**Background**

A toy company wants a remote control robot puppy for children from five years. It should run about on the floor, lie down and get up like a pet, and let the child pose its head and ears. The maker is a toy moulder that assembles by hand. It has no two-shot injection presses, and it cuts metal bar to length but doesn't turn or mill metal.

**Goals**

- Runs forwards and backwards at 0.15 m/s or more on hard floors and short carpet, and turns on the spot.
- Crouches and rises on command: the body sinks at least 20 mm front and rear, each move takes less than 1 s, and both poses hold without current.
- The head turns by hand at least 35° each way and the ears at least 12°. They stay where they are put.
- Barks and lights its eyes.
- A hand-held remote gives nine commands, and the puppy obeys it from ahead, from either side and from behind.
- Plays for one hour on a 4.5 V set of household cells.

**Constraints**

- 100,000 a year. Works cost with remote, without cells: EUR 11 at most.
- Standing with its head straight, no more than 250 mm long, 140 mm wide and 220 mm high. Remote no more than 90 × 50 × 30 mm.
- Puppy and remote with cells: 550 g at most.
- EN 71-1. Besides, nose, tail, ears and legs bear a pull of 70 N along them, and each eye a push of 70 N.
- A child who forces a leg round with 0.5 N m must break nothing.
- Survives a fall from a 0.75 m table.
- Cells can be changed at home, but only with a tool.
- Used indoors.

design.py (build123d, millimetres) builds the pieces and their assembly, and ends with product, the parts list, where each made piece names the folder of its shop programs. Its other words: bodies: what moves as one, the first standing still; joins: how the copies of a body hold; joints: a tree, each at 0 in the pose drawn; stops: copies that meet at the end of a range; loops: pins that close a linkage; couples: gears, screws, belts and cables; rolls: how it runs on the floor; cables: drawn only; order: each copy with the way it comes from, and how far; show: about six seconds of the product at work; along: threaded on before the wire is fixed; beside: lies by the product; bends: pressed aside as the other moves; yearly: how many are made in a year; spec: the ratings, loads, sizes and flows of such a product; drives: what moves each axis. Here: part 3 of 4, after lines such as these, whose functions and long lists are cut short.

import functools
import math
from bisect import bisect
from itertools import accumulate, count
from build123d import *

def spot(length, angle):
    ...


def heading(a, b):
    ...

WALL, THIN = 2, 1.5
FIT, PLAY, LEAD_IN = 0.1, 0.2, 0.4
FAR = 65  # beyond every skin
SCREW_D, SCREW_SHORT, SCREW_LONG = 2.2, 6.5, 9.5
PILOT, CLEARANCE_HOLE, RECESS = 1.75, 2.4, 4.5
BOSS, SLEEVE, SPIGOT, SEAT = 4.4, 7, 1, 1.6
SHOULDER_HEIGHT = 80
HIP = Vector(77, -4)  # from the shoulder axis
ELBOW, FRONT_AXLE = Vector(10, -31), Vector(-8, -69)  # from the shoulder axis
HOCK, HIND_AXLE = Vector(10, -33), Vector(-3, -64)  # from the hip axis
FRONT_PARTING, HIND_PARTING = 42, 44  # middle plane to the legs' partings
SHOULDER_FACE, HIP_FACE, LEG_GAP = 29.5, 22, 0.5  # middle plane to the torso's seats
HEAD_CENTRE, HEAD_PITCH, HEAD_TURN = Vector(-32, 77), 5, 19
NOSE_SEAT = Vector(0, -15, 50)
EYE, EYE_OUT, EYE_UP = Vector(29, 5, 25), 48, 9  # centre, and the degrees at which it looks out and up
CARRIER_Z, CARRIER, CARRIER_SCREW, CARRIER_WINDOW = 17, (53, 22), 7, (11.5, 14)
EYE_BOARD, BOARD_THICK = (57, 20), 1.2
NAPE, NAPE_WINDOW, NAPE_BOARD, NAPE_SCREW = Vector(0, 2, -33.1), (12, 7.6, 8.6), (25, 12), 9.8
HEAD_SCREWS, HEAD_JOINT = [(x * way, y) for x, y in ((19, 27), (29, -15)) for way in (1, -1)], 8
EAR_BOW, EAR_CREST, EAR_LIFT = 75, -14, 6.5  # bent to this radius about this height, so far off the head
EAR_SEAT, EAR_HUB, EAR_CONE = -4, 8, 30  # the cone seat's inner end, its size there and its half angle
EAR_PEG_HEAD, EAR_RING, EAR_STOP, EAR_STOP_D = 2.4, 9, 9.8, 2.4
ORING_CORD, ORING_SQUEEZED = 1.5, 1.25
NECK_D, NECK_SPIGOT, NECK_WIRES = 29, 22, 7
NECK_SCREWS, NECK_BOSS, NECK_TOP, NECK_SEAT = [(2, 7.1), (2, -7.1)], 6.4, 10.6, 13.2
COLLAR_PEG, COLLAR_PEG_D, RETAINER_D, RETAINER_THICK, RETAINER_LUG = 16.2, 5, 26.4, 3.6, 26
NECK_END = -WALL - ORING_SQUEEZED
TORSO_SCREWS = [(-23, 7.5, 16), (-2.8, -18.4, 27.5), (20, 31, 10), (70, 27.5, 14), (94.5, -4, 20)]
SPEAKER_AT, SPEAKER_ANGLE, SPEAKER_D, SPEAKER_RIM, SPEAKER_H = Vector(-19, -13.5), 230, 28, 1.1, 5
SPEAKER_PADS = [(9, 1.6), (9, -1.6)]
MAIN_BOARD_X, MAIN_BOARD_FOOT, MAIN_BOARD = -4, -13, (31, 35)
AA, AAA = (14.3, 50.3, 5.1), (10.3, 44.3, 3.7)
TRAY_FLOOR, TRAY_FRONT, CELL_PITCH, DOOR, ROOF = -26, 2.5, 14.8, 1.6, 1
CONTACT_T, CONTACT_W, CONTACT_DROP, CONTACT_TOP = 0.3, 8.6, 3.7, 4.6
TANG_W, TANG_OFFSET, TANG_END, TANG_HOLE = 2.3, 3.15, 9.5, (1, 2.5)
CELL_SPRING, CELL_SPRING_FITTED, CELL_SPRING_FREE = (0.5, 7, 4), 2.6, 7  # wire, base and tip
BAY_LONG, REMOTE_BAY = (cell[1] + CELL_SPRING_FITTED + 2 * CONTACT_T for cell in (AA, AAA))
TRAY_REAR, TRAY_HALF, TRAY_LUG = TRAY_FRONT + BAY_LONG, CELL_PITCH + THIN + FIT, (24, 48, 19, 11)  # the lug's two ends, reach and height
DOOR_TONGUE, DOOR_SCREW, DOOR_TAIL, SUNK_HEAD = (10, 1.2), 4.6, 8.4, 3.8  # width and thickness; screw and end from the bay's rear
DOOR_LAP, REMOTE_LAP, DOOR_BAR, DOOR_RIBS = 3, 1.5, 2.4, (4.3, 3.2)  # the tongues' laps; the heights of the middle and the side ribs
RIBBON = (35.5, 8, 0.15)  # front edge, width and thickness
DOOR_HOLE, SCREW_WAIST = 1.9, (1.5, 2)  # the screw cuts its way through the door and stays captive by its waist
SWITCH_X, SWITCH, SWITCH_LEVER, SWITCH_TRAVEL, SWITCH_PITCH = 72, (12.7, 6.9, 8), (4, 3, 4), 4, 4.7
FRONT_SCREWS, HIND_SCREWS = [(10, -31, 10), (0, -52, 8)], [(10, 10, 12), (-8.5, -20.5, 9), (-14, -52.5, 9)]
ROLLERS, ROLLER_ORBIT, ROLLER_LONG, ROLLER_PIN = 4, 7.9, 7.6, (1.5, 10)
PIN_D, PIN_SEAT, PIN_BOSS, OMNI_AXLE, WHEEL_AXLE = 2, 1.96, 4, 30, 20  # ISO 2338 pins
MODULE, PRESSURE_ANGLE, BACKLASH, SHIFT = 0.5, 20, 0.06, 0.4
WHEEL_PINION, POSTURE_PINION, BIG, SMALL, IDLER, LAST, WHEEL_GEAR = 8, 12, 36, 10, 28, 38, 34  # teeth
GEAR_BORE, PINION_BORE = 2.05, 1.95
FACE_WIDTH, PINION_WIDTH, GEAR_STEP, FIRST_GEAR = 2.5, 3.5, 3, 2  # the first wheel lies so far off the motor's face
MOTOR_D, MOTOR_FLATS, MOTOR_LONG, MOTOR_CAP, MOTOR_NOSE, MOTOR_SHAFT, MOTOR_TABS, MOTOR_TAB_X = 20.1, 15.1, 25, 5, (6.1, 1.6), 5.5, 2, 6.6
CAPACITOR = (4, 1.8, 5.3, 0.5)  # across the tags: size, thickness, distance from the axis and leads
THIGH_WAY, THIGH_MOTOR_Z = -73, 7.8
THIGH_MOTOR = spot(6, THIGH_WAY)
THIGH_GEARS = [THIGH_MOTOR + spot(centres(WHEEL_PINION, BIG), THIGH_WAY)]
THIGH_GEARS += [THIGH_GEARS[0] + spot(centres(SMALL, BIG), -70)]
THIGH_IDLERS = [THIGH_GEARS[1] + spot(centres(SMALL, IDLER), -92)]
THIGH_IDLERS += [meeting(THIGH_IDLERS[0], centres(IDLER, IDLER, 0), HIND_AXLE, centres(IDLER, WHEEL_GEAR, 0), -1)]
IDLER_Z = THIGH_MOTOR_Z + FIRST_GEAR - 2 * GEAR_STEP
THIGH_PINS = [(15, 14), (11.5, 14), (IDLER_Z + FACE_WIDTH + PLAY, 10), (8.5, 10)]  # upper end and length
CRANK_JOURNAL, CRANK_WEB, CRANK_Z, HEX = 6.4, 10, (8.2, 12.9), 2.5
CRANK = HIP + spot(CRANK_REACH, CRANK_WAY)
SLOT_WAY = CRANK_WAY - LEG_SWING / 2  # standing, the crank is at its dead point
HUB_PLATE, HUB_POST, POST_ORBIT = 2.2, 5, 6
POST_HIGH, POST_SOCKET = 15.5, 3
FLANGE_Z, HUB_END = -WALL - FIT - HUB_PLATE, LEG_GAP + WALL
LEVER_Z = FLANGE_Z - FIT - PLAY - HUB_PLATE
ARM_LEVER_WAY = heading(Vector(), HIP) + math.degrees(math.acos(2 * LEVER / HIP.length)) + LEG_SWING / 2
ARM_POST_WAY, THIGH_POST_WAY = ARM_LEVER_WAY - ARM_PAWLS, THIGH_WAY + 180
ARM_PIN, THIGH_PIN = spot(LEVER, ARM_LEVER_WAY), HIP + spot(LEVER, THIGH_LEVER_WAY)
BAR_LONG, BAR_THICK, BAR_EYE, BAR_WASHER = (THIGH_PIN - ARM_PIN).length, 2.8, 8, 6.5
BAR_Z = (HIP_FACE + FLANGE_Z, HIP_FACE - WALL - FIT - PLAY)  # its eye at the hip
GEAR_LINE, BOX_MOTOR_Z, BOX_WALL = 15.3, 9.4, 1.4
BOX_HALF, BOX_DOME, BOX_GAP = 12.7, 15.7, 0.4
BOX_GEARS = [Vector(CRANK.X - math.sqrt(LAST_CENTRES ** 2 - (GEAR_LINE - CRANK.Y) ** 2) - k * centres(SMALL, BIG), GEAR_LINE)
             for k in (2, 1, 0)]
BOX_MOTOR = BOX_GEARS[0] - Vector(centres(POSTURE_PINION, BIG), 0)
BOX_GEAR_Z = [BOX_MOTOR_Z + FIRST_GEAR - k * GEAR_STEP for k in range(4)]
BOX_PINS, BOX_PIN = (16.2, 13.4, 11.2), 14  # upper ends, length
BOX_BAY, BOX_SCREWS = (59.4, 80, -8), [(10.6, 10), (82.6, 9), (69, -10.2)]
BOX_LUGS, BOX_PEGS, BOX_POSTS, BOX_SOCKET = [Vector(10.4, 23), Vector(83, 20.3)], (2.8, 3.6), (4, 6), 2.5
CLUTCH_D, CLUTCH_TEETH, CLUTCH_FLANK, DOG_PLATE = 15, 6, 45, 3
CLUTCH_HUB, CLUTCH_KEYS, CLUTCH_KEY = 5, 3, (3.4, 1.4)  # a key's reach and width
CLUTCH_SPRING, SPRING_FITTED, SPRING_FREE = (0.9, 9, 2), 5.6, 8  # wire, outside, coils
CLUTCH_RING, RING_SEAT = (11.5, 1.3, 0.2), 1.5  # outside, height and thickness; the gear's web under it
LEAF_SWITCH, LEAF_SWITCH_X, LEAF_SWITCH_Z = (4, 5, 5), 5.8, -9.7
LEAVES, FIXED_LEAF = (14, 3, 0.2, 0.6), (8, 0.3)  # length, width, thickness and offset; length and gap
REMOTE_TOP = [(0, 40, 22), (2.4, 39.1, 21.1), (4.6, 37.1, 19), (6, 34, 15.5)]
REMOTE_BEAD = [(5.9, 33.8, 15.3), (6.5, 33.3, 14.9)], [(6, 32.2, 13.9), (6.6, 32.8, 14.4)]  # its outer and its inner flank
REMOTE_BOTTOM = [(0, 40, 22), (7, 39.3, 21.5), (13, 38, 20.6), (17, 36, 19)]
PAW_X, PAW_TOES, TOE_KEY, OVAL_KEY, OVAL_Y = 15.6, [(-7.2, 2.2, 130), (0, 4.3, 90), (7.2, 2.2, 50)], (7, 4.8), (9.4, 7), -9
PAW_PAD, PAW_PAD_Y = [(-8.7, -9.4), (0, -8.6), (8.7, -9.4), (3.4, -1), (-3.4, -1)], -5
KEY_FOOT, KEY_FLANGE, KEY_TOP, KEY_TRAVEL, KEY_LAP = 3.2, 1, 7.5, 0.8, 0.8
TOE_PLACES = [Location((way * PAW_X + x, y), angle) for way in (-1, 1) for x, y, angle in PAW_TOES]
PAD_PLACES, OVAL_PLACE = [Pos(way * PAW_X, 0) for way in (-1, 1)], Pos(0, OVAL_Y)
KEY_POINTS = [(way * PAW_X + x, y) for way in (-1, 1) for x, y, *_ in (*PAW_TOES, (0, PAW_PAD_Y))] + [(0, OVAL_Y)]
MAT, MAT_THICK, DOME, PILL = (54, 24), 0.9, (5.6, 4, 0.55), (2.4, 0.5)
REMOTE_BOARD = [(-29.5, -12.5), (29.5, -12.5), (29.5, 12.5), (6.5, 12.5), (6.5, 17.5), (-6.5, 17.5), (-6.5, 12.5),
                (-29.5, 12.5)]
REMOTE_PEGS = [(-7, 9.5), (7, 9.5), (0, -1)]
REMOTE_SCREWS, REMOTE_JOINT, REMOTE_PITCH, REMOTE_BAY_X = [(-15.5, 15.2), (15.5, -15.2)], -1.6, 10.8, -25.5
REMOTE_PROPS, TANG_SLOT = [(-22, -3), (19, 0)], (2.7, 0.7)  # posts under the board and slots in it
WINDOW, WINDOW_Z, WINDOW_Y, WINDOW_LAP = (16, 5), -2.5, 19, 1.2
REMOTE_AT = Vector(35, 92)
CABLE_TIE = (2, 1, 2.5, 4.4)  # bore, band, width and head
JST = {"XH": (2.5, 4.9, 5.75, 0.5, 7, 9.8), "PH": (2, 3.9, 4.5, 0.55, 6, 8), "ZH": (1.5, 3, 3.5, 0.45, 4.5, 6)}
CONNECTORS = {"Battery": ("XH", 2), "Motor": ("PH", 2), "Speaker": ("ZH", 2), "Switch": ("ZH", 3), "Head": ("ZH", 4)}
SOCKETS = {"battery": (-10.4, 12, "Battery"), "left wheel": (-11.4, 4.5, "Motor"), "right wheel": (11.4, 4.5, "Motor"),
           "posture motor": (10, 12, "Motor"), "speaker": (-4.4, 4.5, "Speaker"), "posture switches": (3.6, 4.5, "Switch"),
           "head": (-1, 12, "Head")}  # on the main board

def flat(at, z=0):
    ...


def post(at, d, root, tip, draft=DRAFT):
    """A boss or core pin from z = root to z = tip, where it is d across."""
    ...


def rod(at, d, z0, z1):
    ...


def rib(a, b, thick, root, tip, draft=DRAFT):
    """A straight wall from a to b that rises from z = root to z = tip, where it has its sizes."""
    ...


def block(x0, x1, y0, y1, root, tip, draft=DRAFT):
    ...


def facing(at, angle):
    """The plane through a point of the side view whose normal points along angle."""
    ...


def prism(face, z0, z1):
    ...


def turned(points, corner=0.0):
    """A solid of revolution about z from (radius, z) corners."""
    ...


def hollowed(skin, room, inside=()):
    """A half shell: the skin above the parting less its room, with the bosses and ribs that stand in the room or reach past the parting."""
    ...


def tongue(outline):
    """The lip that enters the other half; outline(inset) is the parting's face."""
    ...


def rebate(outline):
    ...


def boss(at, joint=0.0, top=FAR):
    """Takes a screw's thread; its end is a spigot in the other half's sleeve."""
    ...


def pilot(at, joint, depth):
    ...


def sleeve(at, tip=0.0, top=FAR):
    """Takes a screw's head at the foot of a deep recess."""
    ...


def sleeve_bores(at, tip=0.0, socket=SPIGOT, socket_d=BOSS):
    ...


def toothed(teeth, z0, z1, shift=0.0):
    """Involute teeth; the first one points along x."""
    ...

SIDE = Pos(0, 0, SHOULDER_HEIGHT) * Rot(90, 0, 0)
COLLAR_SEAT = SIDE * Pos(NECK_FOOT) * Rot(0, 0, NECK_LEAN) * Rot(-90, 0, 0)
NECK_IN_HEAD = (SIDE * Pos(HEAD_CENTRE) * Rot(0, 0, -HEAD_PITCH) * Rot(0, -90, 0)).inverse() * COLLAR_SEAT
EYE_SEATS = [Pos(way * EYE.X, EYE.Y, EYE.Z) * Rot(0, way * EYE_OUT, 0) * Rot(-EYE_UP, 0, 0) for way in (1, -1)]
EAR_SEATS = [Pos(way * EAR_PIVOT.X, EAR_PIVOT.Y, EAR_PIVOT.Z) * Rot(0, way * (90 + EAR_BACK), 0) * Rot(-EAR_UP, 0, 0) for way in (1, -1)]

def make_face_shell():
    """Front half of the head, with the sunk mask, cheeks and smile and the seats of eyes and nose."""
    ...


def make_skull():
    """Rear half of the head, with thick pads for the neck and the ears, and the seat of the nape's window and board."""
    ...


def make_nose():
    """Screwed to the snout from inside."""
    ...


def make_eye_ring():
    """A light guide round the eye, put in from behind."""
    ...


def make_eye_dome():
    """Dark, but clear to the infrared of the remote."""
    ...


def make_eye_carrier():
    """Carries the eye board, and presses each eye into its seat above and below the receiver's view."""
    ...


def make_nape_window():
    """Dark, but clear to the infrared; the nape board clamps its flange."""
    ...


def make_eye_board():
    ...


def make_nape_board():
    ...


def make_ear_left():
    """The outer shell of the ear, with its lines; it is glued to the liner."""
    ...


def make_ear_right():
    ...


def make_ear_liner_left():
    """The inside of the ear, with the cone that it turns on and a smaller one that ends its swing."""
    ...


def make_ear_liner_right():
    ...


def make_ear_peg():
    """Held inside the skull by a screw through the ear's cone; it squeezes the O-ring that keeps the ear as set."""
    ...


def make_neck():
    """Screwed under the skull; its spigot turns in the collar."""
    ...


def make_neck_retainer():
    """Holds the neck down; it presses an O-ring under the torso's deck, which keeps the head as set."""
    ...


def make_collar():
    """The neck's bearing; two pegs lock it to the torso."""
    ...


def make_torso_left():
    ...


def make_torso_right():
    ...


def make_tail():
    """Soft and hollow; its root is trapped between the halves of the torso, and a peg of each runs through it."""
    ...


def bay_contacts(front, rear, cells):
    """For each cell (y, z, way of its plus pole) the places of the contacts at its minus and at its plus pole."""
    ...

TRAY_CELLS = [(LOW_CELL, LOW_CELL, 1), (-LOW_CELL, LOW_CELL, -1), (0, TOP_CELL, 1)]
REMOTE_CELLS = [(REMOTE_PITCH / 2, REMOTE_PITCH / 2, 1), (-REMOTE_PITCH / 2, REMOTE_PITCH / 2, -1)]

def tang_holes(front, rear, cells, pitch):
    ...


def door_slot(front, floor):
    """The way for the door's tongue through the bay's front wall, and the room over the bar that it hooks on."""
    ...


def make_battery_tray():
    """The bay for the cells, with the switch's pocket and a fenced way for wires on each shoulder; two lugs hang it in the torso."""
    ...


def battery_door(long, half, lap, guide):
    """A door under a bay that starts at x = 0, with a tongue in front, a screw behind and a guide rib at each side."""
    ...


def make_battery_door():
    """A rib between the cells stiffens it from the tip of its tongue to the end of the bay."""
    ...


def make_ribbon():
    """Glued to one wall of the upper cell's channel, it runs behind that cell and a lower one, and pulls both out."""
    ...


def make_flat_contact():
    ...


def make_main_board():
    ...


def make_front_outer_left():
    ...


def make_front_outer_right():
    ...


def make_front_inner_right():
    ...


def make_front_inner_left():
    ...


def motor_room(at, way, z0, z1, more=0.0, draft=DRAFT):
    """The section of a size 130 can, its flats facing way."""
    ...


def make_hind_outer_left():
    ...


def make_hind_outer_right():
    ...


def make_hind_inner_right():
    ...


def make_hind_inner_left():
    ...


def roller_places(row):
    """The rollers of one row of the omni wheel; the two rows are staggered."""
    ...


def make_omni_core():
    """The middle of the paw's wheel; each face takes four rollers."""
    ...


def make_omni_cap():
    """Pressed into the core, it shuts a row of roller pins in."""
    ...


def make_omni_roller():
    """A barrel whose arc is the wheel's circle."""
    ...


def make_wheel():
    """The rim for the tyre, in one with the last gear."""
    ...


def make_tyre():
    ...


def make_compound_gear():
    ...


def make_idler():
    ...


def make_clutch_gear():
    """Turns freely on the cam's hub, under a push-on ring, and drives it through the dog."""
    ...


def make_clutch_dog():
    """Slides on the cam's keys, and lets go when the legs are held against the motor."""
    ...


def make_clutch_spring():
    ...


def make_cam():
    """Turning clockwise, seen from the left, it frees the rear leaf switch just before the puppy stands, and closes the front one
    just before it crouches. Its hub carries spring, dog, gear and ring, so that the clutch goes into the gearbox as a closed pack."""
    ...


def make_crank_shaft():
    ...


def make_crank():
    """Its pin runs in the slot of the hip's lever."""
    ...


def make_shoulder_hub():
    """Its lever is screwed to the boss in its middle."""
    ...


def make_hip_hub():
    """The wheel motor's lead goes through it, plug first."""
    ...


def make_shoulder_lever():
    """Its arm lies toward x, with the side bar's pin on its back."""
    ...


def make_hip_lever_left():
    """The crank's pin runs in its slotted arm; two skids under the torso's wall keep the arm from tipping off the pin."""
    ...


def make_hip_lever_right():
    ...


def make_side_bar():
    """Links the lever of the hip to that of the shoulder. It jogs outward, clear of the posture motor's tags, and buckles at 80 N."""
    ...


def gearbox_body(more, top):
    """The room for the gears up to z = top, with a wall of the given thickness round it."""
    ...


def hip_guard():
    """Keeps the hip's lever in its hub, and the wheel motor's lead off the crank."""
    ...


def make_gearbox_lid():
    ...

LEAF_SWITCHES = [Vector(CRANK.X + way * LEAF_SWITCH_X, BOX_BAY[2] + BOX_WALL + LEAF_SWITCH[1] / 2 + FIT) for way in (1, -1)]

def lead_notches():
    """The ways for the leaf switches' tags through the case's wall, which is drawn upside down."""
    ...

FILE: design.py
def make_gearbox_case():
    """Holds the motor, the gear pins and the leaf switches; two lugs hang it in the torso."""
    back, floor = MOTOR_LONG - BOX_MOTOR_Z, BOX_HALF - THIN
    with BuildPart() as case:
        add([gearbox_body(BOX_WALL, BOX_HALF), hip_guard(), motor_room(BOX_MOTOR, 0, BOX_HALF, back + THIN, BOX_WALL)])
        add([post(at, BOSS + 0.6, 0, 6) for at in BOX_SCREWS])
        for at, toward, d in zip(BOX_LUGS, (BOX_MOTOR, CRANK), BOX_POSTS):
            add([rib(at, toward, d + 0.6, 0, WALL, 0), rod(at, d + 1.6, 0, WALL)])
        x, y = BOX_SCREWS[2]
        add(block(x - 0.4, x + 1.4, TRAY_FLOOR + THIN + SWITCH[2] + FIT, y, 0, 3, 0))  # holds the switch down
        add([gearbox_body(0, floor), motor_room(BOX_MOTOR, 0, 0, back)], mode=Mode.SUBTRACT)
        add([post(at, PIN_BOSS, floor, PINION_WIDTH + PLAY - z)
             for at, z in zip(BOX_GEARS, BOX_GEAR_Z)] + [post(CRANK, CRANK_JOURNAL + 2.6, floor, CRANK_Z[0] + 1.2)])
        add(block(LEAF_SWITCHES[0].X + LEAF_SWITCH[0] / 2 + FIT, BOX_BAY[1] - 1, BOX_BAY[2] + 1, LEAF_SWITCHES[0].Y + LEAF_SWITCH[1] / 2,
                  floor, -LEAF_SWITCH_Z - 3))  # backs the rear switch, as the wall backs the front one
        for at in LEAF_SWITCHES:
            add([rod(at, 3.6, -LEAF_SWITCH_Z, floor), post(at, PIN_D - FIT, -LEAF_SWITCH_Z, -LEAF_SWITCH_Z - LEAF_SWITCH[2] + 0.5, 0.8)])
        add([post(CRANK, CRANK_JOURNAL + FIT, 0, BOX_HALF, 1), *lead_notches(), *[post(at, PILOT - 0.2, 0, 6, 1) for at in BOX_SCREWS],
             *[rod(at, d + FIT, 0, WALL) for at, d in zip(BOX_LUGS, BOX_PEGS)]], mode=Mode.SUBTRACT)
        add([post(at, PIN_SEAT, -20, BOX_PIN - top) for at, top in zip(BOX_GEARS, BOX_PINS)], mode=Mode.SUBTRACT)
        add([block(BOX_MOTOR.X - 4.5, BOX_MOTOR.X + reach, GEAR_LINE - half, GEAR_LINE + half, back, FAR, 0)
             for reach, half in ((4.5, 8.6), (MOTOR_FLATS / 2, 3.4))], mode=Mode.SUBTRACT)  # the motor's tags and their capacitor
        mirror(about=Plane.XY, mode=Mode.REPLACE)
    return case.part


def remote_body(rows, inset=0.0, high=None):
    """A half of the remote, or its room with the given height."""
    with BuildPart() as part:
        for k, (z, a, b) in enumerate(rows):
            with BuildSketch(Plane.XY.offset(z * (high / rows[-1][0] if high else 1))):
                Ellipse(a - inset * min(1, (7 - k) / 6), b - inset * min(1, (7 - k) / 6))
        loft()
    return part.part


def remote_outline(inset):
    return Face(Wire(Edge.make_ellipse(REMOTE_TOP[0][1] - inset, REMOTE_TOP[0][2] - inset)))


def pad_outline(more=0.0):
    with BuildSketch() as pad:
        Polygon(*PAW_PAD, align=None)
        fillet(pad.vertices(), 3.2)
        if more:
            offset(amount=more)
    return pad.face()


def toe_outline(more=0.0):
    return Face(Wire(Edge.make_ellipse(TOE_KEY[0] / 2 + more, TOE_KEY[1] / 2 + more)))


def oval_outline(more=0.0):
    with BuildSketch() as oval:
        SlotOverall(OVAL_KEY[0] + 2 * more, OVAL_KEY[1] + 2 * more)
    return oval.face()


def window_notch():
    """In the bottom shell, which is drawn upside down."""
    return block(-WINDOW[0] / 2 - FIT, WINDOW[0] / 2 + FIT, WINDOW_Y - 0.5, 25, -3, -WINDOW_Z + WINDOW[1] / 2 + FIT)


def make_remote_top():
    ceiling = KEY_FOOT + KEY_FLANGE
    with BuildPart() as top:
        add(hollowed(remote_body(REMOTE_TOP), remote_body(REMOTE_TOP, WALL, ceiling),
                     [*[boss(at, REMOTE_JOINT, 8) for at in REMOTE_SCREWS], *[post(at, 4, 8, MAT_THICK) for at in REMOTE_PEGS]]))
        add(remote_body(REMOTE_BEAD[0]) - remote_body(REMOTE_BEAD[1]))
        add(tongue(remote_outline) - window_notch().mirror(Plane.XY) - block(-WINDOW[0] / 2 - 2, WINDOW[0] / 2 + 2, 0, FAR, -5, 0, 0))
        for places, outline in ((TOE_PLACES, toe_outline), (PAD_PLACES, pad_outline), ([OVAL_PLACE], oval_outline)):
            add([prism(place * outline(PLAY), ceiling - 1, FAR) for place in places], mode=Mode.SUBTRACT)
        add([pilot(at, REMOTE_JOINT, 6.2) for at in REMOTE_SCREWS], mode=Mode.SUBTRACT)
    return top.part


REMOTE_FLOOR = DOOR - REMOTE_BOTTOM[-1][0]
REMOTE_TANGS = [(x, way * (REMOTE_PITCH / 2 + TANG_OFFSET))
                for x in (REMOTE_BAY_X + CONTACT_T / 2, REMOTE_BAY_X + REMOTE_BAY - CONTACT_T / 2) for way in (1, -1)]


def remote_bay_cuts():
    """The bay for two AAA cells (IEC 60086 LR03), the door's recess and the way for its tongue."""
    rear, half = REMOTE_BAY_X + REMOTE_BAY, REMOTE_PITCH + THIN + PLAY
    with BuildSketch() as recess:
        with Locations((REMOTE_BAY_X - THIN, 0)):
            Rectangle(REMOTE_BAY + THIN + DOOR_TAIL + PLAY, 2 * half, align=(Align.MIN, Align.CENTER))
        fillet(recess.vertices().group_by(Axis.X)[-1], half / 2)
    return [block(REMOTE_BAY_X, rear, -REMOTE_PITCH, REMOTE_PITCH, REMOTE_FLOOR, REMOTE_FLOOR + REMOTE_PITCH),
            prism(recess.face(), -FAR, REMOTE_FLOOR), *door_slot(REMOTE_BAY_X, REMOTE_FLOOR)]


def make_remote_bottom():
    """With the cell bay and the pegs for the board."""
    rear, half, roof = REMOTE_BAY_X + REMOTE_BAY, REMOTE_PITCH + THIN, -REMOTE_FLOOR - REMOTE_PITCH - 1.2
    screw = (rear + DOOR_SCREW, 0)
    inside = [block(REMOTE_BAY_X - THIN + 0.15, rear + THIN, -half, half, -REMOTE_FLOOR, roof),
              block(REMOTE_BAY_X - THIN, FAR, -half - 1.6, half + 1.6, FAR, -REMOTE_FLOOR - THIN, 0)]
    inside += [post(screw, BOSS + 0.4, FAR, -REMOTE_FLOOR - 7), rib((rear + 1, 0), screw, 3, FAR, -REMOTE_FLOOR - 7),
               *[sleeve(at, -REMOTE_JOINT) for at in REMOTE_SCREWS],
               *[post(at, 3.4, roof + 1, BOARD_THICK) for at in REMOTE_PEGS + REMOTE_PROPS]]
    inside += [rib((x, half - 0.5), (x, WINDOW_Y - WINDOW_LAP - FIT), 1.2, FAR, 4.5) for x in (-6, 6)]  # behind the window
    with BuildPart() as bottom:
        add(hollowed(remote_body(REMOTE_BOTTOM), remote_body(REMOTE_BOTTOM, WALL, REMOTE_BOTTOM[-1][0] - WALL), inside))
        add([rod(at, PIN_D, BOARD_THICK, -MAT_THICK + FIT) for at in REMOTE_PEGS])
        add([rebate(remote_outline) - prism(remote_outline(WALL + 1), -2, 2), window_notch(),
             *[cut for at in REMOTE_SCREWS for cut in sleeve_bores(at, -REMOTE_JOINT)]], mode=Mode.SUBTRACT)
        mirror(about=Plane.XY, mode=Mode.REPLACE)
        add([*remote_bay_cuts(), rod(screw, PILOT, REMOTE_FLOOR, REMOTE_FLOOR + 6)], mode=Mode.SUBTRACT)
        add([Pos(0, 0, REMOTE_FLOOR) * hole for hole in tang_holes(REMOTE_BAY_X, rear, REMOTE_CELLS, REMOTE_PITCH)], mode=Mode.SUBTRACT)
    return bottom.part


def make_remote_door():
    return battery_door(REMOTE_BAY, REMOTE_PITCH + THIN, REMOTE_LAP, 1.4)


def key(outline, flange):
    """A key with its own flange, which rests on one dome of the mat."""
    with BuildPart() as part:
        add(prism(flange, KEY_FOOT, KEY_FOOT + KEY_FLANGE))
        extrude(Pos(0, 0, KEY_FOOT + KEY_FLANGE) * outline, KEY_TOP - KEY_FOOT - KEY_FLANGE, dir=(0, 0, 1))
        fillet(part.edges().group_by(Axis.Z)[-1], 1)
    return part.part


def make_toe_key():
    return key(toe_outline(), toe_outline(KEY_LAP))


def make_paw_key():
    """The paw's pad; its flange keeps clear of the toes."""
    return key(pad_outline(), Pos(0, PLAY - KEY_LAP) * pad_outline(KEY_LAP + FIT))


def make_oval_key():
    return key(oval_outline(), oval_outline(KEY_LAP))

def make_key_mat():
    foot, crown, skin = DOME
    with BuildPart() as mat:
        with BuildSketch():
            with Locations((0, -0.5)):
                RectangleRounded(*MAT, 2)
            with Locations(*KEY_POINTS):
                Circle(foot / 2 - skin, mode=Mode.SUBTRACT)
            with Locations(*REMOTE_PEGS):
                Circle(PIN_D / 2, mode=Mode.SUBTRACT)
        extrude(amount=MAT_THICK)
        with Locations(*KEY_POINTS):  # each dome carries a carbon pill over the board's contact
            add(turned([(foot / 2 - skin, MAT_THICK), (foot / 2 + 0.1, MAT_THICK), (crown / 2, KEY_FOOT - 0.8), (crown / 2, KEY_FOOT + FIT),
                        (0, KEY_FOOT + FIT), (0, KEY_TRAVEL + PILL[1]), (PILL[0] / 2, KEY_TRAVEL + PILL[1]),
                        (PILL[0] / 2, KEY_TRAVEL + 1.2), (crown / 2 - 0.35, KEY_TRAVEL + 1.2)]))
    return mat.part


def make_remote_board():
    with BuildPart() as board:
        with BuildSketch() as outline:
            Polygon(*REMOTE_BOARD, align=None)
            fillet(outline.vertices(), 1)
            with Locations(*REMOTE_PEGS):
                Circle((PIN_D + PLAY) / 2, mode=Mode.SUBTRACT)
            with Locations(*REMOTE_TANGS):
                SlotOverall(*TANG_SLOT, rotation=90, mode=Mode.SUBTRACT)
        extrude(amount=BOARD_THICK)
    return board.part


def make_remote_window():
    """z points out of the remote."""
    wide, high = WINDOW
    with BuildPart() as window:
        add(block(-wide / 2 - WINDOW_LAP, wide / 2 + WINDOW_LAP, -high / 2 - WINDOW_LAP, high / 2, -WINDOW_LAP, 0, 0))
        add(block(-wide / 2, wide / 2, -high / 2, high / 2, 0, REMOTE_TOP[0][2] - WINDOW_Y - 0.2, 0))
        fillet(window.edges().group_by(Axis.Z)[-1].filter_by(Axis.Y), 1)
    return window.part


# Bought parts
def tapping_screw(long, washer=0.0):
    r, head = SCREW_D / 2, 2.1
    with BuildPart() as screw:
        add(turned([(0, -long), (0.2, -long), (r, 1.76 - long), (r, 0), (head, 0), (head, 1), (1.4, 1.8), (0, 1.8)]))
        if washer:
            add(rod((0, 0), washer, 0, 0.5))
        add([rib(spot(0.45, angle), spot(-0.45, angle), 0.2, 1.8, 0.8, 20) for angle in (0, 90)], mode=Mode.SUBTRACT)
    return screw.part


def make_door_screw():
    r, head, waist, long = SCREW_D / 2, SUNK_HEAD / 2, SCREW_WAIST[0] / 2, SCREW_WAIST[1]
    with BuildPart() as screw:
        add(turned([(0, -SCREW_SHORT), (0.2, -SCREW_SHORT), (r, 1.76 - SCREW_SHORT), (r, -long), (waist, PLAY - long),
                    (waist, waist - head), (head, 0), (0, 0)]))
        add([rib(spot(0.45, angle), spot(-0.45, angle), 0.2, 0, -1, 20) for angle in (0, 90)], mode=Mode.SUBTRACT)
    return screw.part


def dowel(d, long):
    with BuildPart() as pin:
        Cylinder(d / 2, long, align=(Align.CENTER, Align.CENTER, Align.MIN))
        chamfer(pin.edges().filter_by(GeomType.CIRCLE), d / 10)
    return pin.part


def o_ring(bore):
    with BuildPart() as ring:
        Torus((bore + ORING_CORD) / 2, ORING_CORD / 2)
    return ring.part


def cell(d, long, pole):
    return turned([(0, 0), (d / 2 - 0.4, 0), (d / 2, 0.5), (d / 2, long - 1.7), (d / 2 - 0.4, long - 1.2), (pole / 2, long - 1.2),
                   (pole / 2, long), (0, long)])


def make_cell_spring():
    (wire, base, tip), long = CELL_SPRING, CELL_SPRING_FITTED + PLAY
    return turned([(base / 2 - wire, 0), (base / 2, 0), (tip / 2, long), (tip / 2 - wire, long)])


def make_cable_tie():
    """Drawn tight round four wires; its head lies toward x."""
    bore, band, wide, head = CABLE_TIE
    with BuildPart() as tie:
        with BuildSketch():
            Circle(bore / 2 + band)
            with Locations((bore / 2 + head / 2 + 0.3, 0)):
                Rectangle(head, head)
            Circle(bore / 2, mode=Mode.SUBTRACT)
        extrude(amount=wide)
    return tie.part


def make_motor():
    """The can's face lies on z = 0, its flats face y."""
    with BuildPart() as motor:
        for less, top, long in ((0, 0, MOTOR_LONG - MOTOR_CAP), (0.2, MOTOR_CAP - MOTOR_LONG, MOTOR_CAP)):
            with BuildSketch(Plane.XY.offset(top)):
                Circle((MOTOR_D - less) / 2)
                Rectangle(MOTOR_D + 1, MOTOR_FLATS - less, mode=Mode.INTERSECT)
            extrude(amount=-long)
        fillet(motor.faces().sort_by(Axis.Z)[-1].edges(), 0.9)
        add([rod((0, 0), MOTOR_NOSE[0], 0, MOTOR_NOSE[1]), rod((0, 0), MOTOR_NOSE[0], -MOTOR_LONG - 1, -MOTOR_LONG)])
        add([block(way * MOTOR_TAB_X - 0.2, way * MOTOR_TAB_X + 0.2, -1, 1, -MOTOR_LONG - MOTOR_TABS, -MOTOR_LONG, 0) for way in (1, -1)])
        add(rod((0, 0), PIN_D + 0.04, -6, MOTOR_NOSE[1]), mode=Mode.SUBTRACT)
    return motor.part


def make_capacitor():
    """A disc that lies on the motor's end cap; its leads are soldered to the tags."""
    d, thick, y, lead = CAPACITOR
    z = -MOTOR_LONG - thick / 2
    with BuildPart() as capacitor:
        add(rod((0, y), d, z - thick / 2, z + thick / 2))
        fillet(capacitor.edges().filter_by(GeomType.CIRCLE), 0.6)
        for way in (1, -1):
            start, end = Vector(way * d / 4, y - 0.6, z), Vector(way * (MOTOR_TAB_X - 0.3), 0.5, z)
            add(Solid.make_cylinder(lead / 2, (end - start).length, Plane(start, z_dir=end - start)))
        add([block(way * (MOTOR_TAB_X - 0.2), way * MOTOR_D, -d, d, z - d, z + d, 0) for way in (1, -1)], mode=Mode.SUBTRACT)
    return capacitor.part


def make_motor_shaft():
    with BuildPart() as shaft:
        add(rod((0, 0), PIN_D, -5.9, MOTOR_SHAFT))
        chamfer(shaft.edges().group_by(Axis.Z)[-1], 0.2)
    return shaft.part


def pinion(teeth):
    with BuildPart() as gear:
        add(toothed(teeth, 0, PINION_WIDTH, SHIFT))
        add(rod((0, 0), PINION_BORE, 0, PINION_WIDTH), mode=Mode.SUBTRACT)
    return gear.part


def make_clutch_ring():
    (outside, high, thick), bore = CLUTCH_RING, CLUTCH_HUB / 2 - 0.02
    bend = outside / 2 - THIN
    return turned([(bend, 0), (outside / 2, 0), (outside / 2, thick), (bend, thick), (bore, high), (bore, high - thick)])


def make_pill():
    with BuildPart() as pill:
        Cylinder(PILL[0] / 2, PILL[1], align=(Align.CENTER, Align.CENTER, Align.MIN))
    return pill.part


def plug_body(kind, less, z0, z1):
    """The outline of a JST housing, so much inside the socket's, with the key that stands in the socket's slot."""
    series, poles = CONNECTORS[kind]
    pitch, beyond, wide, offset, *_ = JST[series]
    half = ((poles - 1) * pitch + beyond) / 2 - less
    return [block(-half, half, less - wide / 2 - offset, wide / 2 - offset - less, z0, z1, 0),
            block(-pitch / 2, pitch / 2, 0, wide / 2 - offset, z0, z1, 0)]


def socket(kind):
    high = JST[CONNECTORS[kind][0]][4]
    with BuildPart() as part:
        add(plug_body(kind, 0, 0, high))
        add(plug_body(kind, 0.5, THIN, high), mode=Mode.SUBTRACT)
    return part.part


def poles_of(kind):
    series, poles = CONNECTORS[kind]
    return [(pole - (poles - 1) / 2) * JST[series][0] for pole in range(poles)]


def plug_housing(kind):
    pitch, *_, high, mated = JST[CONNECTORS[kind][0]]
    with BuildPart() as part:
        add([*plug_body(kind, 0.5, THIN, high), *plug_body(kind, FIT, high, mated)])
        add([rod((x, 0), 0.65 * pitch, mated - WALL, mated) for x in poles_of(kind)], mode=Mode.SUBTRACT)
    return part.part


def make_speaker():
    """The rim's front lies on z = 0."""
    r = SPEAKER_D / 2
    with BuildPart() as speaker:
        add(turned([(0, -1.2), (4.8, -1.9), (r - 2.8, -0.6), (r - 2, -0.6), (r - 2, 0), (r, 0), (r, -SPEAKER_RIM), (r - 2.3, -SPEAKER_RIM),
                    (r - 2.6, -3.1), (6.75, -3.1), (6.75, -SPEAKER_H), (0, -SPEAKER_H)]))
        add([rod(at, 2, -3.8, -3) for at in SPEAKER_PADS])
    return speaker.part


def make_switch_body():
    """The lever's face lies on z = 0, and the lever points down."""
    long, wide, high = SWITCH
    with BuildPart() as switch:
        add(block(-wide / 2, wide / 2, -long / 2, long / 2, 0, high, 0))
        add([block(-0.2, 0.2, k * SWITCH_PITCH - 0.6, k * SWITCH_PITCH + 0.6, high, high + 2.6, 0) for k in (-1, 0, 1)])
        add(block(-SWITCH_LEVER[1] / 2 - FIT, SWITCH_LEVER[1] / 2 + FIT, -(SWITCH_LEVER[0] + SWITCH_TRAVEL) / 2,
                  (SWITCH_LEVER[0] + SWITCH_TRAVEL) / 2, 0, 1, 0), mode=Mode.SUBTRACT)
    return switch.part


def make_switch_lever():
    long, wide, high = SWITCH_LEVER
    with BuildPart() as lever:
        add(block(-wide / 2, wide / 2, -long / 2, long / 2, -high, 0.95, 0))
    return lever.part


def make_leaf_switch():
    """The block with the fixed leaf and both solder tags; the leaves point along y."""
    (wide, long, high), (_, width, thick, offset) = LEAF_SWITCH, LEAVES
    fixed = thick - offset + FIXED_LEAF[1]
    with BuildPart() as switch:
        add(block(-wide / 2, wide / 2, -long / 2, long / 2, -high / 2, high / 2, 0))
        add(block(fixed, fixed + thick, long / 2, long / 2 + FIXED_LEAF[0], -width / 2, width / 2, 0))
        add([block(way * 0.8 - thick / 2, way * 0.8 + thick / 2, -long / 2 - 3.5, -long / 2, -0.8, 0.8, 0) for way in (1, -1)])
        add(rod((0, 0), PIN_D - FIT / 2, -high, high), mode=Mode.SUBTRACT)
    return switch.part


def make_switch_leaf():
    reach, width, thick, offset = LEAVES
    with BuildPart() as leaf:
        add(block(-offset, thick - offset, LEAF_SWITCH[1] / 2, LEAF_SWITCH[1] / 2 + reach, -width / 2, width / 2, 0))
    return leaf.part


# Places
WAYS, HANDS, OVER = (1, -1), ("left", "right"), Rot(180, 0, 0)
SHOULDER = Vector(0, 0)


def sided(way, at, z=0.0, angle=0.0):
    """A place on the left or right, so far out from the middle, where the piece's z points outward."""
    return SIDE * Pos(flat(at, way * z)) * Rot(0, 0, angle) * Rot(90 - 90 * way, 0, 0)


def in_arm(way, at, z=0.0, angle=0.0):
    return sided(way, at, FRONT_PARTING + z, angle)


def in_thigh(way, at, z=0.0, angle=0.0):
    return sided(way, HIP + flat(at), HIND_PARTING + z, angle)


def meshed(angle, axes, pairs):
    """From the last wheel back to the motor, the angle at which each gear stands in mesh."""
    angles = []
    for wheel, driver, (wheel_teeth, driver_teeth) in zip(axes, axes[1:], pairs):
        way = heading(wheel, driver)
        angle = way + 180 + ((way - angle) * wheel_teeth / 360 + 0.5) * 360 / driver_teeth
        angles.append(angle)
    return angles


CRANK_ANGLE = SLOT_WAY - 90
BOX_AXES, BOX_PAIRS = [CRANK, *BOX_GEARS[::-1], BOX_MOTOR], [(LAST, SMALL), (BIG, SMALL), (BIG, SMALL), (BIG, POSTURE_PINION)]
THIGH_AXES = [HIND_AXLE, *THIGH_IDLERS[::-1], *THIGH_GEARS[::-1], THIGH_MOTOR]
THIGH_PAIRS = [(WHEEL_GEAR, IDLER), (IDLER, IDLER), (IDLER, SMALL), (BIG, SMALL), (BIG, WHEEL_PINION)]
BOX_ANGLES, THIGH_ANGLES = meshed(CRANK_ANGLE, BOX_AXES, BOX_PAIRS), meshed(0, THIGH_AXES, THIGH_PAIRS)
MOTORS = [sided(1, BOX_MOTOR, BOX_MOTOR_Z, 90), *[in_thigh(way, THIGH_MOTOR, THIGH_MOTOR_Z, THIGH_WAY - 90) for way in WAYS]]
CAPACITORS = [motor * Rot(0, 0, turn) for motor, turn in zip(MOTORS, (180, 0, 180))]  # on the side of the first gear
GEARS = [sided(1, BOX_AXES[k + 1], BOX_GEAR_Z[2 - k], BOX_ANGLES[k]) for k in range(3)]
GEARS += [in_thigh(way, THIGH_AXES[k + 3], IDLER_Z + (k + 1) * GEAR_STEP, THIGH_ANGLES[k + 2]) for way in WAYS for k in range(2)]
IDLERS = [in_thigh(way, THIGH_AXES[k + 1], IDLER_Z, THIGH_ANGLES[k]) for way in WAYS for k in range(2)]
GEAR_PINS = [sided(1, at, top - BOX_PIN) for at, top in zip(BOX_GEARS, BOX_PINS)]
GEAR_PINS += [in_thigh(way, at, top - long) for way in WAYS for at, (top, long) in zip(THIGH_GEARS, THIGH_PINS)]
WHEELS, PAWS = [in_thigh(way, HIND_AXLE) for way in WAYS], [in_arm(way, FRONT_AXLE) for way in WAYS]
PAW_ROLLERS = [paw * place for paw in PAWS for row in (1, -1) for place in roller_places(row)]
CLUTCH = sided(1, CRANK, BOX_GEAR_Z[3], CRANK_ANGLE)
LEAF_PLACES = [sided(1, at, LEAF_SWITCH_Z + LEAF_SWITCH[2] / 2) * Rot(0, 90 - 90 * way, 0) for way, at in zip(WAYS, LEAF_SWITCHES)]
NECK = COLLAR_SEAT * Rot(0, 0, HEAD_TURN)
HEAD = NECK * NECK_IN_HEAD.inverse()
EYES, EARS = [HEAD * seat for seat in EYE_SEATS], [HEAD * seat for seat in EAR_SEATS]
EYE_BOARD_AT = HEAD * Pos(0, EYE.Y, CARRIER_Z - SEAT - BOARD_THICK)
NAPE_AT = HEAD * Pos(NAPE) * Rot(0, 180, 0)
NAPE_BOARD_AT = NAPE_AT * Pos(0, 0, -BOARD_THICK)
MAIN_BOARD_AT = SIDE * Pos(MAIN_BOARD_X - BOARD_THICK / 2, MAIN_BOARD_FOOT + MAIN_BOARD[1] / 2) * Rot(0, 90, 0)
SOCKET_AT = {use: MAIN_BOARD_AT * Pos(x, y, BOARD_THICK) for use, (x, y, _) in SOCKETS.items()}
MOTOR_SOCKETS = [SOCKET_AT[use] for use, (*_, kind) in SOCKETS.items() if kind == "Motor"]
SPEAKER = SIDE * Location(facing(SPEAKER_AT, SPEAKER_ANGLE))
TRAY = Pos(0, 0, SHOULDER_HEIGHT + TRAY_FLOOR)
SWITCH_AT = TRAY * Pos(SWITCH_X, 0, THIN)
REMOTE = Pos(flat(REMOTE_AT, REMOTE_BOTTOM[-1][0]))
REMOTE_BAY_AT = REMOTE * Pos(0, 0, REMOTE_FLOOR)
TRAY_MINUS, TRAY_PLUS = ([TRAY * place for place in places] for places in bay_contacts(TRAY_FRONT, TRAY_REAR, TRAY_CELLS))
REMOTE_MINUS, REMOTE_PLUS = ([REMOTE_BAY_AT * place for place in places]
                               for places in bay_contacts(REMOTE_BAY_X, REMOTE_BAY_X + REMOTE_BAY, REMOTE_CELLS))
ON_PLATE, ON_SPRING = (Pos(CONTACT_T + x, 0, 0) * Rot(0, 90, 0) for x in (0, CELL_SPRING_FITTED))
SUNK, ON_POST = SPIGOT + SEAT, HUB_END + POST_HIGH + SEAT
SHORT_SCREWS = {
    "gearbox": [sided(1, at, SEAT) for at in BOX_SCREWS],
    **{f"{hand} front leg": [in_arm(way, at, -SUNK) * OVER for at in FRONT_SCREWS] for way, hand in zip(WAYS, HANDS)},
    **{f"{hand} hind leg": [in_thigh(way, at, -SUNK) * OVER for at in HIND_SCREWS] for way, hand in zip(WAYS, HANDS)},
    "nose": [HEAD * Pos(NOSE_SEAT) * Pos(0, 0, -WALL) * OVER],
    "nape": [NAPE_BOARD_AT * Pos(way * NAPE_SCREW, 0) * OVER for way in WAYS],
    "ears": [ear * Pos(0, 0, EAR_SEAT + THIN + SEAT) for ear in EARS],
    "remote": [REMOTE * Pos(*at, REMOTE_JOINT - SUNK) * OVER for at in REMOTE_SCREWS]}
WASHER_SCREWS = [sided(way, at, z) * OVER
                 for at, z in ((ARM_PIN, BAR_Z[1] - PLAY), (SHOULDER, SHOULDER_FACE + LEVER_Z - FIT)) for way in WAYS]
DOORS = [TRAY * Pos(TRAY_FRONT, 0, 0), REMOTE_BAY_AT * Pos(REMOTE_BAY_X, 0, 0)]
LONG_SCREWS = {
    "torso": [sided(-1, at, SUNK) for at in TORSO_SCREWS],
    "head": [HEAD * Pos(*at, HEAD_JOINT - SUNK) * OVER for at in HEAD_SCREWS],
    "neck": [NECK * Pos(*at, NECK_SEAT) for at in NECK_SCREWS],
    "retainer": [NECK * Pos(*at, NECK_END - RETAINER_THICK) * OVER for at in NECK_SCREWS],
    "eyes": [EYE_BOARD_AT * Pos(way * CARRIER_SCREW, 0) * OVER for way in WAYS],
    "shoulders": [sided(way, spot(POST_ORBIT, ARM_POST_WAY), SHOULDER_FACE + ON_POST) for way in WAYS],
    "hips": [sided(way, HIP + spot(POST_ORBIT, THIGH_POST_WAY), HIP_FACE + ON_POST) for way in WAYS]}

if __name__ == "__main__":
    short_screw, long_screw, bar_screw = tapping_screw(SCREW_SHORT), tapping_screw(SCREW_LONG), tapping_screw(SCREW_SHORT, BAR_WASHER)
    gear_pin, idler_pin, roller_pin = dowel(PIN_D, BOX_PIN), dowel(PIN_D, THIGH_PINS[2][1]), dowel(*ROLLER_PIN)
    wheel_axle, paw_axle = dowel(PIN_D, WHEEL_AXLE), dowel(PIN_D, OMNI_AXLE)
    motor, motor_shaft, wheel_pinion = make_motor(), make_motor_shaft(), pinion(WHEEL_PINION)
    leaf_switch, switch_leaf = make_leaf_switch(), make_switch_leaf()
    aa_cell, aaa_cell, ear_ring, door_screw = cell(*AA), cell(*AAA), o_ring(EAR_RING), make_door_screw()
    gear, idler, wheel, tyre, crank, side_bar = make_compound_gear(), make_idler(), make_wheel(), make_tyre(), make_crank(), make_side_bar()
    omni_core, omni_cap, omni_roller = make_omni_core(), make_omni_cap(), make_omni_roller()
    eye_ring, eye_dome, ear_peg = make_eye_ring(), make_eye_dome(), make_ear_peg()
    cell_spring, flat_contact, paw_key, toe_key, pill = make_cell_spring(), make_flat_contact(), make_paw_key(), make_toe_key(), make_pill()
    shoulder_hub, hip_hub, shoulder_lever = make_shoulder_hub(), make_hip_hub(), make_shoulder_lever()
    capacitor, motor_socket, motor_plug = make_capacitor(), socket("Motor"), plug_housing("Motor")
    assembly = Compound(children=[
        SIDE * make_torso_left(),  # Torso left-1
        SIDE * make_torso_right(),  # Torso right-1
        SIDE * make_tail(),  # Tail-1
        COLLAR_SEAT * make_collar(),  # Collar-1
        NECK * make_neck(),  # Neck-1
        NECK * Pos(0, 0, NECK_END) * make_neck_retainer(),  # Neck retainer-1
        NECK * Pos(0, 0, NECK_END + ORING_SQUEEZED / 2) * o_ring(NECK_SPIGOT),  # Neck O-ring-1
        NECK * Pos(-1, 0, NECK_SEAT + FIT) * make_cable_tie(),  # Cable tie-1
        HEAD * make_skull(),  # Skull-1
        HEAD * make_face_shell(),  # Face-1
        HEAD * Pos(NOSE_SEAT) * make_nose(),  # Nose-1
        *[eye * eye_ring for eye in EYES],  # Eye ring
        *[eye * eye_dome for eye in EYES],  # Eye dome
        HEAD * make_eye_carrier(),  # Eye carrier-1
        EYE_BOARD_AT * make_eye_board(),  # Eye board-1
        NAPE_AT * make_nape_window(),  # Nape window-1
        NAPE_BOARD_AT * make_nape_board(),  # Nape board-1
        EARS[0] * Pos(0, 0, EAR_LIFT) * make_ear_left(),  # Ear left-1
        EARS[1] * Pos(0, 0, EAR_LIFT) * make_ear_right(),  # Ear right-1
        EARS[0] * Pos(0, 0, EAR_LIFT) * make_ear_liner_left(),  # Ear liner left-1
        EARS[1] * Pos(0, 0, EAR_LIFT) * make_ear_liner_right(),  # Ear liner right-1
        *[ear * Pos(0, 0, EAR_SEAT - ORING_SQUEEZED) * ear_peg for ear in EARS],  # Ear peg
        *[ear * Pos(0, 0, EAR_SEAT - ORING_SQUEEZED / 2) * ear_ring for ear in EARS],  # Ear O-ring
        SIDE * Pos(0, 0, FRONT_PARTING) * make_front_outer_left(),  # Front leg outer left-1
        SIDE * Pos(0, 0, FRONT_PARTING) * make_front_inner_left(),  # Front leg inner left-1
        SIDE * Pos(0, 0, -FRONT_PARTING) * make_front_outer_right(),  # Front leg outer right-1
        SIDE * Pos(0, 0, -FRONT_PARTING) * make_front_inner_right(),  # Front leg inner right-1
        *[paw * omni_core for paw in PAWS],  # Paw wheel core
        *[paw * turn * omni_cap for paw in PAWS for turn in (Rot(0, 0, 0), Rot(0, 0, 180 / ROLLERS) * OVER)],  # Paw wheel cap
        *[place * omni_roller for place in PAW_ROLLERS],  # Paw roller
        *[place * Pos(0, 0, -ROLLER_PIN[1] / 2) * roller_pin for place in PAW_ROLLERS],  # Roller pin
        *[paw * Pos(0, 0, -OMNI_AXLE / 2) * paw_axle for paw in PAWS],  # Paw axle
        SIDE * Pos(flat(HIP, HIND_PARTING)) * make_hind_outer_left(),  # Hind leg outer left-1
        SIDE * Pos(flat(HIP, HIND_PARTING)) * make_hind_inner_left(),  # Hind leg inner left-1
        SIDE * Pos(flat(HIP, -HIND_PARTING)) * make_hind_outer_right(),  # Hind leg outer right-1
        SIDE * Pos(flat(HIP, -HIND_PARTING)) * make_hind_inner_right(),  # Hind leg inner right-1
        *[place * wheel for place in WHEELS],  # Wheel
        *[place * tyre for place in WHEELS],  # Tyre
        *[place * Pos(0, 0, -WHEEL_AXLE / 2) * wheel_axle for place in WHEELS],  # Wheel axle
        *[place * motor for place in MOTORS],  # Motor
        *[place * motor_shaft for place in MOTORS],  # Motor shaft
        *[place * capacitor for place in CAPACITORS],  # Capacitor
        sided(1, BOX_MOTOR, BOX_MOTOR_Z + FIRST_GEAR, BOX_ANGLES[-1]) * pinion(POSTURE_PINION),  # Posture pinion-1
        *[in_thigh(way, THIGH_MOTOR, THIGH_MOTOR_Z + FIRST_GEAR, THIGH_ANGLES[-1]) * wheel_pinion for way in WAYS],  # Wheel pinion
        *[place * gear for place in GEARS],  # Compound gear
        *[place * idler for place in IDLERS],  # Idler gear
        *[place * gear_pin for place in GEAR_PINS],  # Gear pin
        *[in_thigh(way, at, top - long) * idler_pin for way in WAYS for at, (top, long) in zip(THIGH_IDLERS, THIGH_PINS[2:])],  # Idler pin
        SIDE * make_gearbox_case(),  # Gearbox case-1
        SIDE * make_gearbox_lid(),  # Gearbox lid-1
        CLUTCH * make_clutch_gear(),  # Clutch gear-1
        CLUTCH * make_clutch_dog(),  # Clutch dog-1
        CLUTCH * Pos(0, 0, -DOG_PLATE - SPRING_FITTED) * make_clutch_spring(),  # Clutch spring-1
        CLUTCH * Pos(0, 0, RING_SEAT) * make_clutch_ring(),  # Clutch ring-1
        sided(1, CRANK, -CRANK_Z[0], CRANK_ANGLE) * make_cam(),  # Cam-1
        sided(1, CRANK, 0, CRANK_ANGLE) * make_crank_shaft(),  # Crank shaft-1
        *[sided(way, CRANK, 0, CRANK_ANGLE) * crank for way in WAYS],  # Crank
        *[place * leaf_switch for place in LEAF_PLACES],  # Leaf switch
        *[place * switch_leaf for place in LEAF_PLACES],  # Switch leaf
        *[sided(way, SHOULDER, SHOULDER_FACE, ARM_POST_WAY) * shoulder_hub for way in WAYS],  # Shoulder hub
        *[sided(way, HIP, HIP_FACE, THIGH_POST_WAY) * hip_hub for way in WAYS],  # Hip hub
        *[sided(way, SHOULDER, SHOULDER_FACE, ARM_LEVER_WAY) * shoulder_lever for way in WAYS],  # Shoulder lever
        SIDE * Pos(flat(HIP, HIP_FACE)) * make_hip_lever_left(),  # Hip lever left-1
        SIDE * Pos(flat(HIP, -HIP_FACE)) * make_hip_lever_right(),  # Hip lever right-1
        *[sided(way, ARM_PIN, 0, heading(ARM_PIN, THIGH_PIN)) * side_bar for way in WAYS],  # Side bar
        *[place * bar_screw for place in WASHER_SCREWS],  # Washer-head screw
        MAIN_BOARD_AT * make_main_board(),  # Main board-1
        SOCKET_AT["battery"] * socket("Battery"),  # Battery socket-1
        SOCKET_AT["battery"] * plug_housing("Battery"),  # Battery plug-1
        *[place * motor_socket for place in MOTOR_SOCKETS],  # Motor socket
        *[place * motor_plug for place in MOTOR_SOCKETS],  # Motor plug
        SOCKET_AT["speaker"] * socket("Speaker"),  # Speaker socket-1
        SOCKET_AT["speaker"] * plug_housing("Speaker"),  # Speaker plug-1
        SOCKET_AT["posture switches"] * socket("Switch"),  # Switch socket-1
        SOCKET_AT["posture switches"] * plug_housing("Switch"),  # Switch plug-1
        SOCKET_AT["head"] * socket("Head"),  # Head socket-1
        SOCKET_AT["head"] * plug_housing("Head"),  # Head plug-1
        SPEAKER * make_speaker(),  # Speaker-1
        TRAY * make_battery_tray(),  # Battery tray-1
        DOORS[0] * make_battery_door(),  # Battery door-1
        TRAY * make_ribbon(),  # Ribbon-1
        SWITCH_AT * make_switch_body(),  # Power switch-1
        SWITCH_AT * Pos(0, -SWITCH_TRAVEL / 2, 0) * make_switch_lever(),  # Power switch lever-1
        *[place * flat_contact for place in TRAY_MINUS + REMOTE_MINUS + TRAY_PLUS + REMOTE_PLUS],  # Flat contact
        *[place * ON_PLATE * cell_spring for place in TRAY_MINUS + REMOTE_MINUS],  # Cell spring
        *[place * ON_SPRING * aa_cell for place in TRAY_MINUS],  # AA cell
        *[place * ON_SPRING * aaa_cell for place in REMOTE_MINUS],  # AAA cell
        REMOTE * make_remote_bottom(),  # Remote bottom-1
        REMOTE * make_remote_top(),  # Remote top-1
        DOORS[1] * make_remote_door(),  # Remote door-1
        REMOTE * Pos(0, 0, -BOARD_THICK) * make_remote_board(),  # Remote board-1
        REMOTE * make_key_mat(),  # Key mat-1
        *[REMOTE * Pos(*at, KEY_TRAVEL) * pill for at in KEY_POINTS],  # Carbon pill
        *[REMOTE * place * toe_key for place in TOE_PLACES],  # Toe key
        *[REMOTE * place * paw_key for place in PAD_PLACES],  # Paw key
        REMOTE * OVAL_PLACE * make_oval_key(),  # Oval key-1
        REMOTE * Pos(0, WINDOW_Y, WINDOW_Z) * Rot(0, 0, 180) * Rot(90, 0, 0) * make_remote_window(),  # Remote window-1
        *[door * Pos(long + DOOR_SCREW, 0, -DOOR) * OVER * door_screw for door, long in zip(DOORS, (BAY_LONG, REMOTE_BAY))],  # Door screw
        *[place * short_screw for places in SHORT_SCREWS.values() for place in places],  # Short screw
        *[place * long_screw for places in LONG_SCREWS.values() for place in places],  # Long screw
    ])


def xyz(point):
    return [round(c, 3) for c in Vector(point)]


def origin(place):
    return xyz(place.position)


def normal(place, sign=1):
    return xyz(place.z_axis.direction * sign)


def copies(name, *numbers):
    return [f"{name}-{n}" for n in numbers]


def numbered(name, groups):
    """The names of a screw's copies, by what they fasten."""
    number = count(1)
    return {use: [f"{name}-{next(number)}" for _ in places] for use, places in groups.items()}


def made(name, material, finish, **more):
    return {name: {"folder": name.lower().replace(" ", "_").replace("-", "_"), "material": material, "finish": finish, **more}}


def hinge(moves, on, place, axis, **more):
    return {"name": moves, "type": "hinge", "on": on, "moves": moves, "at": origin(place), "axis": axis, **more}


def put(names, way=None, travel=40):
    return {"put": [names] if isinstance(names, str) else names, **({"from": way, "travel": travel} if way else {})}


def led(name, *moves):
    return {"put": [name], "path": [xyz(move) for move in moves]}


def swung(name, door, lap):
    """A door goes in by its tongue, and swings shut."""
    x, z = door.x_axis.direction, door.z_axis.direction
    return {**led(name, (x - z * 0.21) * (lap - 0.3), z * -15),
            "turn": {"at": origin(door * Pos(-THIN, 0, -DOOR)), "axis": xyz(door.y_axis.direction), "angle": 12}}


def group(name, *steps):
    return {"group": name, "steps": list(steps)}


SHORT, LONG = numbered("Short screw", SHORT_SCREWS), numbered("Long screw", LONG_SCREWS)
LEFT, RIGHT, UP, DOWN = [0, -1, 0], [0, 1, 0], [0, 0, 1], [0, 0, -1]
WHITE, ORANGE, GREY, NATURAL, DARK = "#f4f3f1 plastic", "#f0690f plastic", "#d9d9dc plastic", "#ece8dc plastic", "#0b0b10 plastic"
MOTOR_NAME = "small brushed DC motor 130, 4.5 V, 9000 rpm, 5.5 mm shaft"
POWER_SWITCH = "slide switch SPDT 3 A, 12.7 x 6.9, 4 mm travel, lever 4"
LEAF_NAME = "leaf switch, normally open, 0.5 A, closes after 0.6 mm"
TAPPED = [{"male": True, "d": SCREW_D, "pitch": -0.8, "from": [0, 0, 0], "to": [0, 0, -SCREW_SHORT]}]
pieces = {}

for name in ("Torso left", "Torso right", "Neck", "Skull", "Face", "Eye carrier", "Battery tray", "Battery door", "Paw wheel core",
             "Paw wheel cap",
             *[f"{leg} leg {half} {hand}" for leg in ("Front", "Hind") for half in ("outer", "inner") for hand in HANDS]):
    pieces |= made(name, "ABS", WHITE)
for name in ("Collar", "Nose", "Ear left", "Ear right", "Ear liner left", "Ear liner right", "Toe key", "Paw key", "Oval key"):
    pieces |= made(name, "ABS", ORANGE)
for name in ("Remote top", "Remote bottom", "Remote door", "Gearbox case", "Gearbox lid"):
    pieces |= made(name, "ABS", GREY)
for name in ("Neck retainer", "Ear peg", "Paw roller", "Wheel", "Compound gear", "Idler gear", "Clutch gear", "Clutch dog", "Cam", "Crank",
             "Side bar", "Shoulder hub", "Hip hub", "Shoulder lever", "Hip lever left", "Hip lever right"):
    pieces |= made(name, "acetal (POM)", NATURAL)
for name in ("Main board", "Eye board", "Nape board", "Remote board"):
    pieces |= made(name, "FR4", "green plastic")
for name in ("Eye dome", "Nape window", "Remote window"):
    pieces |= made(name, "PC", DARK)
pieces |= made("Eye ring", "PC", "#c9d3e2 plastic")
pieces |= made("Tail", "TPE", ORANGE) | made("Tyre", "TPE", "#8d8f94 plastic")  # Shore 85 A and 60 A
pieces |= made("Key mat", "silicone", "#cfd2d4 plastic")
pieces |= made("Crank shaft", "free-cutting steel 11SMnPb30", "steel") | made("Clutch spring", "spring steel", "steel")
pieces |= made("Flat contact", "steel DC01", "nickel")  # rigid: the cell springs give the travel
pieces |= {
    "Short screw": {"bought": f"TAPPING {SCREW_D}x{SCREW_SHORT}"}, "Long screw": {"bought": f"TAPPING {SCREW_D}x{SCREW_LONG}"},
    "Washer-head screw": {"bought": "washer-head tapping screw ST2.2 x 6.5, head 6.5", "material": "steel", "finish": "zinc steel",
                          "grams": 0.3, "threads": TAPPED},
    "Door screw": {"bought": "captive countersunk tapping screw ST2.2 x 6.5, waist 1.5", "material": "steel", "finish": "zinc steel",
                   "grams": 0.16, "threads": [{**TAPPED[0], "from": [0, 0, -SCREW_WAIST[1]]}]},
    "Gear pin": {"bought": f"ISO2338 {PIN_D}x{BOX_PIN}"}, "Idler pin": {"bought": f"ISO2338 {PIN_D}x{THIGH_PINS[2][1]}"},
    "Wheel axle": {"bought": f"ISO2338 {PIN_D}x{WHEEL_AXLE}"},
    "Paw axle": {"bought": f"ISO2338 {PIN_D}x{OMNI_AXLE}"}, "Roller pin": {"bought": f"ISO2338 {ROLLER_PIN[0]}x{ROLLER_PIN[1]}"},
    "Neck O-ring": {"bought": f"ORING {NECK_SPIGOT}x{ORING_CORD}"}, "Ear O-ring": {"bought": f"ORING {EAR_RING}x{ORING_CORD}"},
    "AA cell": {"bought": "CELL AA", "grams": 23}, "AAA cell": {"bought": "CELL AAA", "grams": 11},  # alkaline
    "Cell spring": {"bought": f"conical battery spring, nickel-plated, wire {CELL_SPRING[0]}, {CELL_SPRING_FREE} mm free, 0.9 N/mm",
                    "material": "spring steel", "finish": "nickel", "grams": 0.12, "flexible": True},
    "Cable tie": {"bought": "cable tie 2.5 x 100, cut short", "material": "PA6", "finish": NATURAL, "grams": 0.1},
    "Motor": {"bought": MOTOR_NAME, "material": "steel", "finish": "zinc steel", "grams": 16.6},
    "Motor shaft": {"bought": MOTOR_NAME, "material": "steel", "finish": "steel", "grams": 0.3},
    **{f"{use} pinion": {"bought": f"motor pinion, module {MODULE}, {teeth} teeth, profile shift +{SHIFT}, bore {PINION_BORE}",
                         "material": "acetal (POM)", "finish": NATURAL, "grams": grams}
       for use, teeth, grams in (("Posture", POSTURE_PINION, 0.15), ("Wheel", WHEEL_PINION, 0.06))},
    "Capacitor": {"bought": "ceramic disc capacitor 100 nF 50 V, tinned leads", "finish": "#c98a3a plastic", "grams": 0.1},
    "Clutch ring": {"bought": f"push-on retaining clip (starlock) for a {CLUTCH_HUB} mm shaft, {CLUTCH_RING[0]} x {CLUTCH_RING[1]}",
                    "material": "spring steel", "finish": "blackened steel", "grams": 0.14},
    "Carbon pill": {"bought": f"conductive carbon-rubber pill {PILL[0]} x {PILL[1]}, under 100 ohm", "material": "rubber",
                    "finish": "black rubber", "grams": 0.003},
    "Ribbon": {"bought": f"polyester pull ribbon, {RIBBON[1]} wide", "finish": "#c0281e plastic", "grams": 0.08, "flexible": True},
    **{f"{kind} {half}": {"bought": f"JST {series} connector, {poles} poles, {amps} A: socket, and plug with crimp contacts",
                          "finish": NATURAL, "grams": round(0.05 * amps * poles, 2)}
       for (kind, (series, poles)), amps in zip(CONNECTORS.items(), (3, 2, 1, 1, 1)) for half in ("socket", "plug")},
    "Speaker": {"bought": "mylar loudspeaker with solder pads, 28 mm, 8 ohm, 0.5 W", "material": "steel", "finish": "black plastic",
                "grams": 5.5},
    "Power switch": {"bought": POWER_SWITCH, "material": "steel", "finish": "zinc steel", "grams": 1.2},
    "Power switch lever": {"bought": POWER_SWITCH, "material": "PA6", "finish": "black plastic", "grams": 0.1},
    "Leaf switch": {"bought": LEAF_NAME, "material": "PA6", "finish": "black plastic", "grams": 0.25},
    "Switch leaf": {"bought": LEAF_NAME, "material": "phosphor bronze", "finish": "brass", "grams": 0.08, "flexible": True}}

# Torso, head and posture drive
POSTURE_TRAIN = ["crank", "posture gear 3", "posture gear 2", "posture gear 1", "posture motor"]
